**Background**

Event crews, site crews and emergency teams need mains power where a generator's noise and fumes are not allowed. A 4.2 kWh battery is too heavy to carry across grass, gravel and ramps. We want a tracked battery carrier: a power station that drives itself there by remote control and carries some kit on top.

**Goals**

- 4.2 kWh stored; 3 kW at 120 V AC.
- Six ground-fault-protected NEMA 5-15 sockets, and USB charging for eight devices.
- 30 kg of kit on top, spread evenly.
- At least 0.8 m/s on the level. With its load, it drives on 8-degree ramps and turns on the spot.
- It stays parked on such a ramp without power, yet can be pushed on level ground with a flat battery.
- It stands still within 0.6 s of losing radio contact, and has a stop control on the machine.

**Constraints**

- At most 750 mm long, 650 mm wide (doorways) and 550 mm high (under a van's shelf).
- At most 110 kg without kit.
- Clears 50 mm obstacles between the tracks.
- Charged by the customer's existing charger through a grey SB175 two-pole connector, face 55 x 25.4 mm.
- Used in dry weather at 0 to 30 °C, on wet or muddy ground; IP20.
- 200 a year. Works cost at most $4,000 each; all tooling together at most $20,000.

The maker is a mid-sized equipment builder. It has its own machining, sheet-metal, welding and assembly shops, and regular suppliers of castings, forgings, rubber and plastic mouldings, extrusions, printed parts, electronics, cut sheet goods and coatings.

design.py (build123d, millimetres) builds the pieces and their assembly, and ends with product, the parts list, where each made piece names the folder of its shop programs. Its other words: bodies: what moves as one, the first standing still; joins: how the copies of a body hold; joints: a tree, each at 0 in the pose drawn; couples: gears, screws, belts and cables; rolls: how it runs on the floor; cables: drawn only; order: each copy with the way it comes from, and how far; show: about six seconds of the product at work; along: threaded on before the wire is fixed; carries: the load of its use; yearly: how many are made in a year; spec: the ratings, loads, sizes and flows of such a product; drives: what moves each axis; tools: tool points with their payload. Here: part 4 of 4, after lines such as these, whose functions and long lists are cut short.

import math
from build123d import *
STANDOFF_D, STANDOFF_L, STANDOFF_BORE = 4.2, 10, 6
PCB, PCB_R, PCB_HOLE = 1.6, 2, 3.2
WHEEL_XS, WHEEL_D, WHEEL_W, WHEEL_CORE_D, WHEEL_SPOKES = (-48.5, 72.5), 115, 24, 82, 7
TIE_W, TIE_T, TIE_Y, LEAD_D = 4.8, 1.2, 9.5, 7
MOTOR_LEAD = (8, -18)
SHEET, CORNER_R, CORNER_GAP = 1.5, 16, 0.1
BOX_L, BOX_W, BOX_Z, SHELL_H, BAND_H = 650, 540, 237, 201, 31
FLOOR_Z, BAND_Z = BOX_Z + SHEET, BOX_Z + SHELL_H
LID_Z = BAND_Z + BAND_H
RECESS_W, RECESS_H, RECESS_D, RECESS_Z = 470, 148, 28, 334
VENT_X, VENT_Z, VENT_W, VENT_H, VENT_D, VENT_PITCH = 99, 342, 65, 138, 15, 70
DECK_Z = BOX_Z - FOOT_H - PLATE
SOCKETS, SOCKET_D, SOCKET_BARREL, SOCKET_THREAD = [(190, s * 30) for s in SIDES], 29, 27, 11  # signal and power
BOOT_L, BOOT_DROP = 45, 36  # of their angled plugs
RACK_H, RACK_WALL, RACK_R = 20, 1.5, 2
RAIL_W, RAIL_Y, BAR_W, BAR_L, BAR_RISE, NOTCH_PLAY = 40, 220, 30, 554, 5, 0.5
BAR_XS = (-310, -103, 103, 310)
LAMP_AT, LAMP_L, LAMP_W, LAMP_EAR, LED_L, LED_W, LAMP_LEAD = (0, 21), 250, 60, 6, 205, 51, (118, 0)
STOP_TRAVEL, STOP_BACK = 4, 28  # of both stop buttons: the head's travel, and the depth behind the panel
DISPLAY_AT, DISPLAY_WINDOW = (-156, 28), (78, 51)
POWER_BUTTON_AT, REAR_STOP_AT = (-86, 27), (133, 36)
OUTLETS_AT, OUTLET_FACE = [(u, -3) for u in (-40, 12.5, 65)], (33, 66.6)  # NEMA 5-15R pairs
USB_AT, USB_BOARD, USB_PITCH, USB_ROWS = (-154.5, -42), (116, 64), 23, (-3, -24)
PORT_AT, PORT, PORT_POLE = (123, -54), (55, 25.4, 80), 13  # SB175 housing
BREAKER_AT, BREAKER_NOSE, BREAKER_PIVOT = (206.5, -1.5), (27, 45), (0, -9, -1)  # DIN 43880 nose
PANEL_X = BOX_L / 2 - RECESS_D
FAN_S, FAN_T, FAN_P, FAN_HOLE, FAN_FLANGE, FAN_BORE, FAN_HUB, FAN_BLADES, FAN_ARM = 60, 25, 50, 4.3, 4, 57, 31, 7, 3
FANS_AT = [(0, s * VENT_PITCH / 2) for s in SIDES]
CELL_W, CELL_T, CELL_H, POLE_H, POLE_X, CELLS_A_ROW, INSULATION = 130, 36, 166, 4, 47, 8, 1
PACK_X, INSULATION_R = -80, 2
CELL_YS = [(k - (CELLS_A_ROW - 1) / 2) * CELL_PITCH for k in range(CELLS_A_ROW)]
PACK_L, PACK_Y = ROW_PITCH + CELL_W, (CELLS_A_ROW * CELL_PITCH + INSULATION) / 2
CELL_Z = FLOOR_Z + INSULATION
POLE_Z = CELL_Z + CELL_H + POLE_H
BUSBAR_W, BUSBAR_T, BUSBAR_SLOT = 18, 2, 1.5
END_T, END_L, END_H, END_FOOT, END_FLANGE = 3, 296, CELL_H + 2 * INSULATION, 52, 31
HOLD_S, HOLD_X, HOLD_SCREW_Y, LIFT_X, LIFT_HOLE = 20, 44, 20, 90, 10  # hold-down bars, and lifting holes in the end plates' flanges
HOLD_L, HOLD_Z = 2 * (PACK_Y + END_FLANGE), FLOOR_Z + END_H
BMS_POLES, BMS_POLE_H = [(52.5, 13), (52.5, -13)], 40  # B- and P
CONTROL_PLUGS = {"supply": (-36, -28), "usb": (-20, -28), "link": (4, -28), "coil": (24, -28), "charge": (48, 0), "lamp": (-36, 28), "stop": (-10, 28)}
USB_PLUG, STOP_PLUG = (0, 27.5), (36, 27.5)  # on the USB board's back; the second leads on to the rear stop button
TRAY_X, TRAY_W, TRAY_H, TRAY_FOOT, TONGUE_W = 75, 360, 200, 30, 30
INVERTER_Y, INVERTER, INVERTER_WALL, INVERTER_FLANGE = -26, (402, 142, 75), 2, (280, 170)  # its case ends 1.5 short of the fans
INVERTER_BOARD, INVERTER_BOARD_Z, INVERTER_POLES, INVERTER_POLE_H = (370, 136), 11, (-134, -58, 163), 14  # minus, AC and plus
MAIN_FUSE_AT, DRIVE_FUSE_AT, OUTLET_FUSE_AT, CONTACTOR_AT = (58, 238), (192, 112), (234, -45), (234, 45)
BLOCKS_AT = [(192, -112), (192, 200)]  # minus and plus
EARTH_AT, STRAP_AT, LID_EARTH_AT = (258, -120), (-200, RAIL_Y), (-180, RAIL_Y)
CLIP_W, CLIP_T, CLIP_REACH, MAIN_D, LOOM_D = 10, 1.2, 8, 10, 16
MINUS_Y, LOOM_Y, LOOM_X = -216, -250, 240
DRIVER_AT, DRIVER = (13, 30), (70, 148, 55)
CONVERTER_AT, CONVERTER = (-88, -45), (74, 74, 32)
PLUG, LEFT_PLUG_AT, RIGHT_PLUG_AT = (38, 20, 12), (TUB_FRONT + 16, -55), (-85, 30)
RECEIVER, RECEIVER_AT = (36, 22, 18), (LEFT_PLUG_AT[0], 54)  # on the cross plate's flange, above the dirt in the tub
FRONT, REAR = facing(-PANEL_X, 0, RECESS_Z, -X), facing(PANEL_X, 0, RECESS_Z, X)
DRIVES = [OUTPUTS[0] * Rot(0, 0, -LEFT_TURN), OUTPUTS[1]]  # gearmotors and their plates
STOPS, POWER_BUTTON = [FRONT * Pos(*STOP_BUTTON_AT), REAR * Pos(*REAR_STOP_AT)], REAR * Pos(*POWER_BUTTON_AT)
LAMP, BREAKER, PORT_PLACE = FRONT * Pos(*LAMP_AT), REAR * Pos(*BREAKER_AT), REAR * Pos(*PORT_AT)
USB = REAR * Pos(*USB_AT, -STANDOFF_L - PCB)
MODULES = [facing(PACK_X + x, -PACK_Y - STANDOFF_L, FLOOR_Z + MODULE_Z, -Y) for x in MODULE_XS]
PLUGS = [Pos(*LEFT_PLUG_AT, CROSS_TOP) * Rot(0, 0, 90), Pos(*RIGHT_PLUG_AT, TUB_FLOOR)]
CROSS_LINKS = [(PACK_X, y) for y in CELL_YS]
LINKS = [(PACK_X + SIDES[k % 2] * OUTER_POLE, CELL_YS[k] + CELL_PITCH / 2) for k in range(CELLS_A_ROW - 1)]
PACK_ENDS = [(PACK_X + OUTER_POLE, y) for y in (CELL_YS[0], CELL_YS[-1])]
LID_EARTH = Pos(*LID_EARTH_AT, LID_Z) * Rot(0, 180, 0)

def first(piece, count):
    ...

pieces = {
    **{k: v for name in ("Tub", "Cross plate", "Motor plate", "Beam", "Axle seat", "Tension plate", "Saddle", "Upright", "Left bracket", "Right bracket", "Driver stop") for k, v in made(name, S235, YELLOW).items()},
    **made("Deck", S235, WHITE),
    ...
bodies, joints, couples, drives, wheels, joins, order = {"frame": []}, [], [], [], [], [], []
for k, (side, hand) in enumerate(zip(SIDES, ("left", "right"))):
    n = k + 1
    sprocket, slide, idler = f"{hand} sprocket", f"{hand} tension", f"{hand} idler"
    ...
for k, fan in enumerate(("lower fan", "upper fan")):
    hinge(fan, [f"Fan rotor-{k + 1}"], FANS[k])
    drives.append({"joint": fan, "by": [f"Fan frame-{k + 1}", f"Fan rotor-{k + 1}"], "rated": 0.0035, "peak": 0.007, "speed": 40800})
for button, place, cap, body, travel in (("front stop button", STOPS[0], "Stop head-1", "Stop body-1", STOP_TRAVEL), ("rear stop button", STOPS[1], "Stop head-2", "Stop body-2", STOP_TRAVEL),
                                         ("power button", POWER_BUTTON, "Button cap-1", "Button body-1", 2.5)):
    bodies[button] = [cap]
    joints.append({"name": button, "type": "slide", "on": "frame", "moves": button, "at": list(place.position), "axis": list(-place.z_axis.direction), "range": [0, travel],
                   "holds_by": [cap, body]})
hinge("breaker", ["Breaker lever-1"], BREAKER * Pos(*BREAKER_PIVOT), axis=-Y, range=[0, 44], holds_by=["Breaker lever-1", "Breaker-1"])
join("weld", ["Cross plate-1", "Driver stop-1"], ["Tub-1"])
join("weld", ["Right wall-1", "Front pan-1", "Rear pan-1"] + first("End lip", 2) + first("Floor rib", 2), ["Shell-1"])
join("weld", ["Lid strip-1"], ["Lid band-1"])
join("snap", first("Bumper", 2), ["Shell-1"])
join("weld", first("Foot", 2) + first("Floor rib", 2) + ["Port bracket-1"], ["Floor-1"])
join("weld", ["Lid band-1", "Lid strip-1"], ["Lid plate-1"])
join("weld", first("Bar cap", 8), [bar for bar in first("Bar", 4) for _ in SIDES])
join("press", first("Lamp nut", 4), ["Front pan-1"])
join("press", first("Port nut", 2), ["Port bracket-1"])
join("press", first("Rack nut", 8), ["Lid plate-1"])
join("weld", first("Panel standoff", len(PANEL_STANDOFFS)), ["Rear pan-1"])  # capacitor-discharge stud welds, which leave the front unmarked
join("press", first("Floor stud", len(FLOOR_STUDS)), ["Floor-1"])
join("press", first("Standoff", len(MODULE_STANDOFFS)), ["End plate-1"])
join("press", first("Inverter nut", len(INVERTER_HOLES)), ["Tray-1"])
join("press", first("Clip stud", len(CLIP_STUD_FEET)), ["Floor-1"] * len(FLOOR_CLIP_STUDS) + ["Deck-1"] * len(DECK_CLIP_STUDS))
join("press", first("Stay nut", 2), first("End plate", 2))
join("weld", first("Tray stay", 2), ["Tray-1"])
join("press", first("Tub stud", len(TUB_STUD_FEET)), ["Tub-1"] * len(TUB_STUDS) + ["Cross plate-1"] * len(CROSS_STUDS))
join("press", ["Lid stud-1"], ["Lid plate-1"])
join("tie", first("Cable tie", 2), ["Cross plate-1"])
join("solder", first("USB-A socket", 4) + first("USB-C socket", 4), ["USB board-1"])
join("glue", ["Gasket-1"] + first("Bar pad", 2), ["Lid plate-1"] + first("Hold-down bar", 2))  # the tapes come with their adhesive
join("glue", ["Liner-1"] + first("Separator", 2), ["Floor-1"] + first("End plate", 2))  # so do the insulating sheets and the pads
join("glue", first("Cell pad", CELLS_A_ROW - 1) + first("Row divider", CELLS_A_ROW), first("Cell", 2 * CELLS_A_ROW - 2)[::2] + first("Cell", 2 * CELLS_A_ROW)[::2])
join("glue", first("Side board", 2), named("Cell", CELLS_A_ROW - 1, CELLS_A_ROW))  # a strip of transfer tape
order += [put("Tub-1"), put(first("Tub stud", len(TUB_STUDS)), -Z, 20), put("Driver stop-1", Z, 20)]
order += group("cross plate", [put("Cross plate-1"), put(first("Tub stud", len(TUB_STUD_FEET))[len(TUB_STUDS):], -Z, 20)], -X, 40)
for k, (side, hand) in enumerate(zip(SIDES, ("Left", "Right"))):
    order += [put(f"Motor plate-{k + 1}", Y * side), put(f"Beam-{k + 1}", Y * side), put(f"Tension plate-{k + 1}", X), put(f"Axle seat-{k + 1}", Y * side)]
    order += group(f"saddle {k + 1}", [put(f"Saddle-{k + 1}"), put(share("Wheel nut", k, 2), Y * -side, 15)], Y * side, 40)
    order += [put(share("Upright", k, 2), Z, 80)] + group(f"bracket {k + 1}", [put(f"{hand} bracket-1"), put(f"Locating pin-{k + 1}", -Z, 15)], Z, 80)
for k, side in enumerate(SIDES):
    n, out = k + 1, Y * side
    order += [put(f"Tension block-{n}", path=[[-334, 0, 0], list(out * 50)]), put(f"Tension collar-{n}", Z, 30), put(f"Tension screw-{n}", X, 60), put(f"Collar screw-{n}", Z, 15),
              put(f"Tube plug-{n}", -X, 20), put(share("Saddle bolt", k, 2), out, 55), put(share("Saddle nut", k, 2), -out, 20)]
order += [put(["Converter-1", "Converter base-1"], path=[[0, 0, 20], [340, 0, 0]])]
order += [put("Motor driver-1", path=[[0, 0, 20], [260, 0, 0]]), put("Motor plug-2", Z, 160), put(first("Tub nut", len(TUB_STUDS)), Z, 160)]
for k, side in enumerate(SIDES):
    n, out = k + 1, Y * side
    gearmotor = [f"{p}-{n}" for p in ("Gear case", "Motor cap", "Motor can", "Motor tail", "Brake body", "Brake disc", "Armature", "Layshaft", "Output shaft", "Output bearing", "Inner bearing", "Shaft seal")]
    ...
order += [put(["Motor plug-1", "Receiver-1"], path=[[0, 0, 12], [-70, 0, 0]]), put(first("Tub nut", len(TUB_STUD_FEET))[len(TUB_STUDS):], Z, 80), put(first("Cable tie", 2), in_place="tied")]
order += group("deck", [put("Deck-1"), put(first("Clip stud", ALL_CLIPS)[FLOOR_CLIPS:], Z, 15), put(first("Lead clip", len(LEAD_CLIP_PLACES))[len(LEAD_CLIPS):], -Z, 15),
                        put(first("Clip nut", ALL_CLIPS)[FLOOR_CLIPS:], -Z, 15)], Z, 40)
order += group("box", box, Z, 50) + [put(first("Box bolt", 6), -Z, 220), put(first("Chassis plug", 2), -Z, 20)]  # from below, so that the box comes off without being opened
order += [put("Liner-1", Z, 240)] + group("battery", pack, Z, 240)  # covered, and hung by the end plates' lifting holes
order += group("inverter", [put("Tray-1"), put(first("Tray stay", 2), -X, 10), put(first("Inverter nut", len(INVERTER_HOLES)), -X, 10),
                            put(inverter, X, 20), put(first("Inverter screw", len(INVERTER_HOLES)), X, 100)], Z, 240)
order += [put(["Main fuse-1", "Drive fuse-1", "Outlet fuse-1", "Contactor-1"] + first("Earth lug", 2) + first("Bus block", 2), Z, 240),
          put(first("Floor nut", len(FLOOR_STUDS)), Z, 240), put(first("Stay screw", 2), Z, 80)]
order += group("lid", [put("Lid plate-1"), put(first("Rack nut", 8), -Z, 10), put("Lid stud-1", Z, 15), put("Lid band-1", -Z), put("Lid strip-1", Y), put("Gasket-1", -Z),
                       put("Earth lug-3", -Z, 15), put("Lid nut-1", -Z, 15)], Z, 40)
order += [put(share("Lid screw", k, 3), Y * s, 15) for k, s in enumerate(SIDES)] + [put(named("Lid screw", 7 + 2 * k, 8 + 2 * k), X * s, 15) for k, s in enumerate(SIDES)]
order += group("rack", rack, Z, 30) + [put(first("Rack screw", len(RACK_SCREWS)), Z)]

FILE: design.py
def cable(d, colour, *corners):
    """Straight runs between the corners, each of which is rounded to a radius of 3.2 d."""
    points = [Vector(c) for c in corners]
    ways = [(b - a).normalized() for a, b in zip(points, points[1:])]
    through = [(points[0], ways[0])]
    for corner, a, b in zip(points[1:], ways, ways[1:]):
        lead = 3.2 * d * math.tan(math.radians(a.get_angle(b)) / 2)
        through += [(corner - a * lead, a), (corner + b * lead, b)]
    through.append((points[-1], ways[-1]))
    return {"d": d, "finish": f"{colour} plastic", "through": [["frame", list(p), list(way)] for p, way in through]}


def spot(place, x, y, z):
    return (place * Pos(x, y, z)).position


def from_board(plug, y):
    """From a plug of the control board straight out to y."""
    start = spot(MODULES[1], *CONTROL_PLUGS[plug], PCB)
    return start, Vector(start.X, y, start.Z)


def in_loom(start, lane, until, rise):
    """From a board out and down into the loom, through its clips round the floor's rear left corner to y = until, and up to the height rise."""
    across, up = LOOM_LANES[lane]
    x, y, z = LOOM_X - across, LOOM_Y + across, FLOOR_Z + CLIP_T + LOOM_D / 2 + up
    return start, (start.X, y, start.Z), (start.X, y, z), (x, y, z), (x, until, z), (x, until, rise)


def loom_lead(plug, until, rise):
    return in_loom(from_board(plug, 0)[0], plug, until, rise)


def into_socket(k, dx, dy, z):
    """Down from the height z onto a floor socket's contacts."""
    return [(SOCKETS[k][0] + dx, SOCKETS[k][1] + dy, height) for height in (z, BOX_Z + SOCKET_THREAD)]


def under_deck(k, dy, until):
    """From a chassis plug's boot forward through the deck's clips."""
    (x, y), low, high = SOCKETS[k], BOX_Z - BOOT_DROP, DECK_Z - CLIP_T - MAIN_D / 2
    return (x - BOOT_L, y + dy, low), (x - BOOT_L - 10, y + dy, low), (100, y + dy, high), (until, y + dy, high)


def sense_lead(pin, lane, x, y, z=POLE_Z + BUSBAR_T):
    """From the battery manager up past the end plate's flange, and under the terminal cover to a busbar, a lug or the thermistor."""
    start, out, high, lane = spot(MODULES[0], 5.5 * pin - 60, 44, 8), -PACK_Y - END_FLANGE - 4, HOLD_Z + HOLD_S - 3, PACK_X + lane
    across = [(lane, y, high)] if lane != x else []
    return cable(1.5, "white", start, (start.X, out, start.Z), (lane, out, high - 12), (lane, out, high), *across, (x, y, high), (x, y, z))


# Supply rails
#   51.2 V: 16 cells. Inverter 65 A, drive 18 A and converter 2.5 A make 86 A at rated load, 98 A when the cells are empty, and 120 A for seconds at the motors' peak.
#       Plus: main fuse 150 A, breaker 125 A (110 A in the warm box), plus block. Minus: battery manager 150 A, minus block.
#       Both blocks feed the inverter and the DC port, where the charger plugs in; 25 mm2, silicone.
#   51.2 V, 40 A: plus block, 40 A fuse, contactor, power socket, motor driver; 6 mm2. The driver gives each motor 9 A, 20 A at its peak,
#       and each brake's coil 0.2 A from an output of its own, through one lead of 2 x 2.5 + 2 x 0.5 mm2 with a keyed plug. The motors have no encoders.
#       The driver releases the brakes as it starts and drops them at rest; without supply their springs hold the tracks.
#   12 V, 9.5 A: plus block, 5 A fuse, signal socket, converter, and back to the control board, which fuses USB board (8.4 A), lamp (0.7 A) and contactor coil.
#   5 V, 0.1 A: control board to receiver; the receiver's two channels command the driver, and the driver runs only while the board's RUN line is high.
#       The two drive stop buttons lie in that line, the rear one by way of the USB board and its lead. When one is pressed, the radio pulses stop or the battery is being charged, the driver ramps down in 0.4 s
#       and drops the brakes, and after 0.75 s the contactor opens, which cuts off motors and coils. Nothing moves again until the transmitter's arming switch is worked with its sticks at rest.
#   120 V AC, 25 A: inverter to the outlets' block, 3 x 4 mm2, then a 20 A cut-out, which the power button resets, and 3 x 4 mm2 to each outlet pair. The block's link bonds neutral to earth, which the outlets need to trip. The earth bar has a stud
#       on the floor, and a slack strap joins floor and lid. The power button starts the inverter, which drives both fans (12 V, 0.4 A each); they draw 50 m3/h through its case.
#   The display hangs on the battery manager, which senses each busbar, both ends and a thermistor.
# A lead of several cores is one cable, and the plugs at boards and bought units aren't drawn
LOOM_LANES = {"supply": (-3.5, -3), "usb": (4.2, -2.4), "link": (-4.4, 3.4), "coil": (-0.6, 4.8), "display": (3.6, 4)}  # across and up, in the clips
LUG_X, LUG_Y, LUG_Z, LUG_REACH = PACK_ENDS[1][0], CELL_YS[-1] + 30, POLE_Z + 5, 30
CLIPPED, LOW_RUN, PORT_RUN = FLOOR_Z + CLIP_T + MAIN_D / 2, 255, RECESS_Z + PORT_AT[1]
BLOCK_X, BLOCK_TOP, FUSE_TOP, GEAR_TOP = BLOCKS_AT[0][0], FLOOR_Z + 50, FLOOR_Z + 26, FLOOR_Z + 34
MINUS_END, PLUS_END, PLUS_Y = BLOCKS_AT[0][1] + 30, BLOCKS_AT[1][1] - 30, MAIN_FUSE_AT[1]
CASE_FACE, BMS_Y = TRAY_X + INVERTER[2], -PACK_Y - STANDOFF_L - BMS_POLE_H + 6
MINUS_BOW = 34  # the pack's minus lead bows out round the end plate's flange
POLE_FACE = CASE_FACE + INVERTER_POLE_H
DRIVER_FACE, CONVERTER_FACE, OUTLET_BACK = DRIVER_AT[0] - DRIVER[0] / 2, CONVERTER_AT[0] + CONVERTER[0] / 2, PANEL_X - 40
BREAKER_X, BREAKER_Y, STRAP_Y, RECEIVER_FACE = PANEL_X - 35, BREAKER_AT[0], STRAP_AT[1], RECEIVER_AT[0] + RECEIVER[0] / 2
SENSED = [(-96 + 3 * k, x, y) for k, (x, y) in enumerate(LINKS[::2])] + [(3 * k - 10.5, x + 3 * k - 10.5, y) for k, (x, y) in enumerate(CROSS_LINKS)]  # lane, x, y
SENSED += [(60, PACK_X + 60, CELL_YS[3] + 12, CELL_Z + CELL_H)] + [(84 + 3 * k, x, y) for k, (x, y) in enumerate([(LUG_X, CELL_YS[-1] + 9), *LINKS[-2::-2], (LUG_X, CELL_YS[0] - 9)])]
cables = [
    # Battery, inverter and DC port
    cable(MAIN_D, "red", (LUG_X, LUG_Y, LUG_Z), (LUG_X, PLUS_Y, LUG_Z), (LUG_X, PLUS_Y, FUSE_TOP)),
    cable(MAIN_D, "red", (MAIN_FUSE_AT[0] + 36, PLUS_Y, LOW_RUN), (122, PLUS_Y, LOW_RUN), (160, PLUS_Y, CLIPPED), (222, PLUS_Y, CLIPPED), (BREAKER_X, BREAKER_Y, CLIPPED), spot(BREAKER, 0, -40.5, -35)),
    cable(MAIN_D, "red", spot(BREAKER, 0, 40.5, -35), (BREAKER_X, BREAKER_Y, 410), (BLOCK_X, BREAKER_Y, 410), (BLOCK_X, BREAKER_Y, BLOCK_TOP)),
    cable(MAIN_D, "black", (LUG_X, -LUG_Y, LUG_Z), (LUG_X, BMS_Y - MINUS_BOW, LUG_Z), (LUG_X, BMS_Y, spot(MODULES[0], *BMS_POLES[0], 0).Z + 9)),

    cable(MAIN_D, "black", (LUG_X, BMS_Y, spot(MODULES[0], *BMS_POLES[1], 0).Z - 9), (LUG_X, BMS_Y, 287), (LUG_X, MINUS_Y, CLIPPED), (BLOCK_X, MINUS_Y, CLIPPED), (BLOCK_X, MINUS_END - 60, CLIPPED)),
    *[cable(MAIN_D, colour, (198, y, BLOCK_TOP), (198, y, VENT_Z), (POLE_FACE, pole, VENT_Z)) for colour, y, pole in (("black", INVERTER_POLES[0], INVERTER_POLES[0]), ("red", PLUS_END + 8, INVERTER_POLES[2]))],
    *[cable(MAIN_D, colour, spot(PORT_PLACE, s * PORT_POLE, 0, -PORT[2]), (x, PORT_AT[0] + s * PORT_POLE, PORT_RUN), (x, end, PORT_RUN)) for s, colour, x, end in ((1, "red", 184, PLUS_END), (-1, "black", 179, MINUS_END))],
    # Drive branch and the converter's feed, to the floor sockets
    cable(5, "red", (200, PLUS_END, LOW_RUN), (200, DRIVE_FUSE_AT[1] + 36, LOW_RUN)),
    cable(5, "red", (196, DRIVE_FUSE_AT[1] - 36, LOW_RUN), (196, 58, LOW_RUN), (CONTACTOR_AT[0] - 21, 58, LOW_RUN)),
    cable(5, "red", (CONTACTOR_AT[0] - 21, 35, 267), *into_socket(1, 0, 5, 267)),
    cable(5, "black", (206, MINUS_END, 267), (206, 0, 267), *into_socket(1, 0, -5, 267)),
    cable(3, "red", (180, DRIVE_FUSE_AT[1] - 36, 260), (176, 40, 260), (176, 0, 260), *into_socket(0, -5, 6, 260)),
    cable(3, "black", (185, MINUS_END, 260), *into_socket(0, -5, -6, 260)),
    # From the chassis plugs to driver, converter and receiver
    cable(MAIN_D, "black", *under_deck(1, 0, -56), (-56, SOCKETS[1][1], 112), (DRIVER_FACE, SOCKETS[1][1], 112)),
    cable(6, "black", *under_deck(0, -2, -30), (-30, SOCKETS[0][1] - 2, 90), (CONVERTER_FACE, SOCKETS[0][1] - 2, 90)),
    cable(4, "black", *under_deck(0, 3, -72), (-100, RECEIVER_AT[1], 162), (RECEIVER_FACE, RECEIVER_AT[1], 162)),
    cable(2.5, "white", (RECEIVER_FACE, 60, 155), (-90, 60, 155), (-50, 60, 112), (DRIVER_FACE, 60, 112)),
    # Motors and their brakes: both leads pass through the cross plate's window
    cable(LEAD_D, "black", spot(DRIVES[0], *MOTOR_LEAD, -104), (-222, -4, 128), (-105, -4, 126), (-105, 34, 158), (LEFT_PLUG_AT[0], 34, 156), spot(PLUGS[0], 19, 0, 6)),
    cable(LEAD_D, "black", spot(PLUGS[0], -19, 0, 6), (LEFT_PLUG_AT[0], -98, 156), (-105, -96, 150), (-52, -5, 118), (DRIVER_FACE, -5, 118)),
    cable(LEAD_D, "black", spot(DRIVES[1], *MOTOR_LEAD, -104), (-222, 14, 94), (-192, 4, 124), (-154, 4, 124), (-126, 30, 81), spot(PLUGS[1], -19, 0, 6)),
    cable(LEAD_D, "black", spot(PLUGS[1], 19, 0, 6), (DRIVER_FACE, 30, 81)),
    # Control board
    cable(6, "black", *loom_lead("supply", -122, 298), *into_socket(0, 5, -5, 298)),
    cable(4, "black", *loom_lead("link", -136, 308), *into_socket(0, 4, 5, 308)),
    cable(3, "grey", *loom_lead("coil", -148, 318), (210, -70, 318), (210, 0, 318), (222, CONTACTOR_AT[1], 318), (222, CONTACTOR_AT[1], GEAR_TOP)),
    cable(6, "grey", *loom_lead("usb", USB_AT[0] - 8, spot(USB, *USB_PLUG, 0).Z), spot(USB, *USB_PLUG, 0)),
    cable(3, "grey", *from_board("charge", -186), spot(MODULES[0], -55, 0, 27.5), spot(MODULES[0], -55, 0, PCB)),
    cable(5, "grey", *from_board("lamp", -188), (-250, -188, 348.5), (-262, -118, 355), spot(LAMP, *LAMP_LEAD, -5)),
    cable(4, "grey", *from_board("stop", -220), spot(STOPS[0], 0, 0, -STOP_BACK)),
    # Rear stop button, from the USB board over the outlets' leads
    cable(3, "grey", spot(USB, *STOP_PLUG, 0), spot(USB, *STOP_PLUG, -37), spot(REAR, USB_AT[0] + STOP_PLUG[0], REAR_STOP_AT[1], -STANDOFF_L - PCB - 37),
          spot(REAR, *REAR_STOP_AT, -STANDOFF_L - PCB - 37), spot(STOPS[1], 0, 0, -STOP_BACK)),
    # Display, power button and fans
    cable(3, "grey", *in_loom(spot(MODULES[0], -55, -20, PCB), "display", -184, 362), (256, DISPLAY_AT[0], 362), spot(REAR, *DISPLAY_AT, -18)),
    cable(4, "grey", spot(POWER_BUTTON, 0, 0, -33), (CASE_FACE, POWER_BUTTON_AT[0], RECESS_Z + POWER_BUTTON_AT[1])),
    *[cable(2.5, "black", (VENT_X + FAN_S / 2, -230.5, VENT_Z + v), (162, -230.5, VENT_Z + v), (162, -205, VENT_Z + v), (CASE_FACE, -205, VENT_Z + v)) for _, v in FANS_AT],
    # Mains and earth
    cable(MAIN_D, "black", (POLE_FACE, INVERTER_POLES[1], VENT_Z), (222, INVERTER_POLES[1], VENT_Z), (222, INVERTER_POLES[1], GEAR_TOP)),
    *[cable(7, "black", (233, y, GEAR_TOP), (233, y, z), (233, u, 345), (OUTLET_BACK, u, 345)) for (y, z), (u, _) in zip(((-47, 305), (-38, 301), (-29, 290)), OUTLETS_AT)],
    cable(4, "green", (OUTLET_FUSE_AT[0] + 17, OUTLET_FUSE_AT[1] - 21, FLOOR_Z + 5), (EARTH_AT[0], EARTH_AT[1] + LUG_REACH, FLOOR_Z + 5)),
    cable(4, "green", (STRAP_AT[0] + LUG_REACH, STRAP_Y, FLOOR_Z + 5), (-130, STRAP_Y, FLOOR_Z + 5), (-130, STRAP_Y, 400), (-250, STRAP_Y, 420), (-250, STRAP_Y, LID_Z - SHEET - 5),
          spot(LID_EARTH, LUG_REACH, 0, SHEET + 5)),
    # Sense leads
    *[sense_lead(pin, *sensed) for pin, sensed in enumerate(SENSED)],
]


def driven_to(distance, fan_turns):
    angles = {name: math.degrees(2 * distance / WHEEL_D) for name in bodies if name.endswith(" wheel")}
    return {"move": {"roll": distance, **angles, "lower fan": 360 * fan_turns, "upper fan": 360 * fan_turns}, "seconds": 2.5}


product = {
    "name": "Tracked battery carrier",
    "yearly": 200,
    "pieces": pieces,
    "bodies": bodies,
    "joins": joins,
    "joints": joints,
    "couples": couples,
    "drives": drives,
    "tools": [{"on": "Bar-2", "at": [BAR_XS[1], 0, LID_Z + BAR_RISE + RACK_H], "payload_kg": 30}],
    "rolls": {"along": [-1, 0, 0], "wheels": wheels},
    "cables": cables,
    "order": order,
    "carries": [{"on": first("Bar", 4), "newtons": 300}],
    "show": [{"move": {"breaker": 44, "power button": 2.5}, "seconds": 0.5}, {"light": True, "seconds": 0.3}, driven_to(500, 4), driven_to(0, 8), {"move": {"front stop button": STOP_TRAVEL}, "seconds": 0.3}],
    # The gasket and the sealed sockets keep drips and splashes from the lid's seam and the floor; grilles and sockets are open, so it isn't rainproof
    "spec": {"size": [BOX_L, BAR_L, 498], "grams": 90000, "volts": 51.2, "watts": 3000, "ip": 20,
             "loads": [{"joint": drive["joint"], "newton_metres": drive["peak"]} for drive in drives if "sprocket" in drive["joint"]]},
}
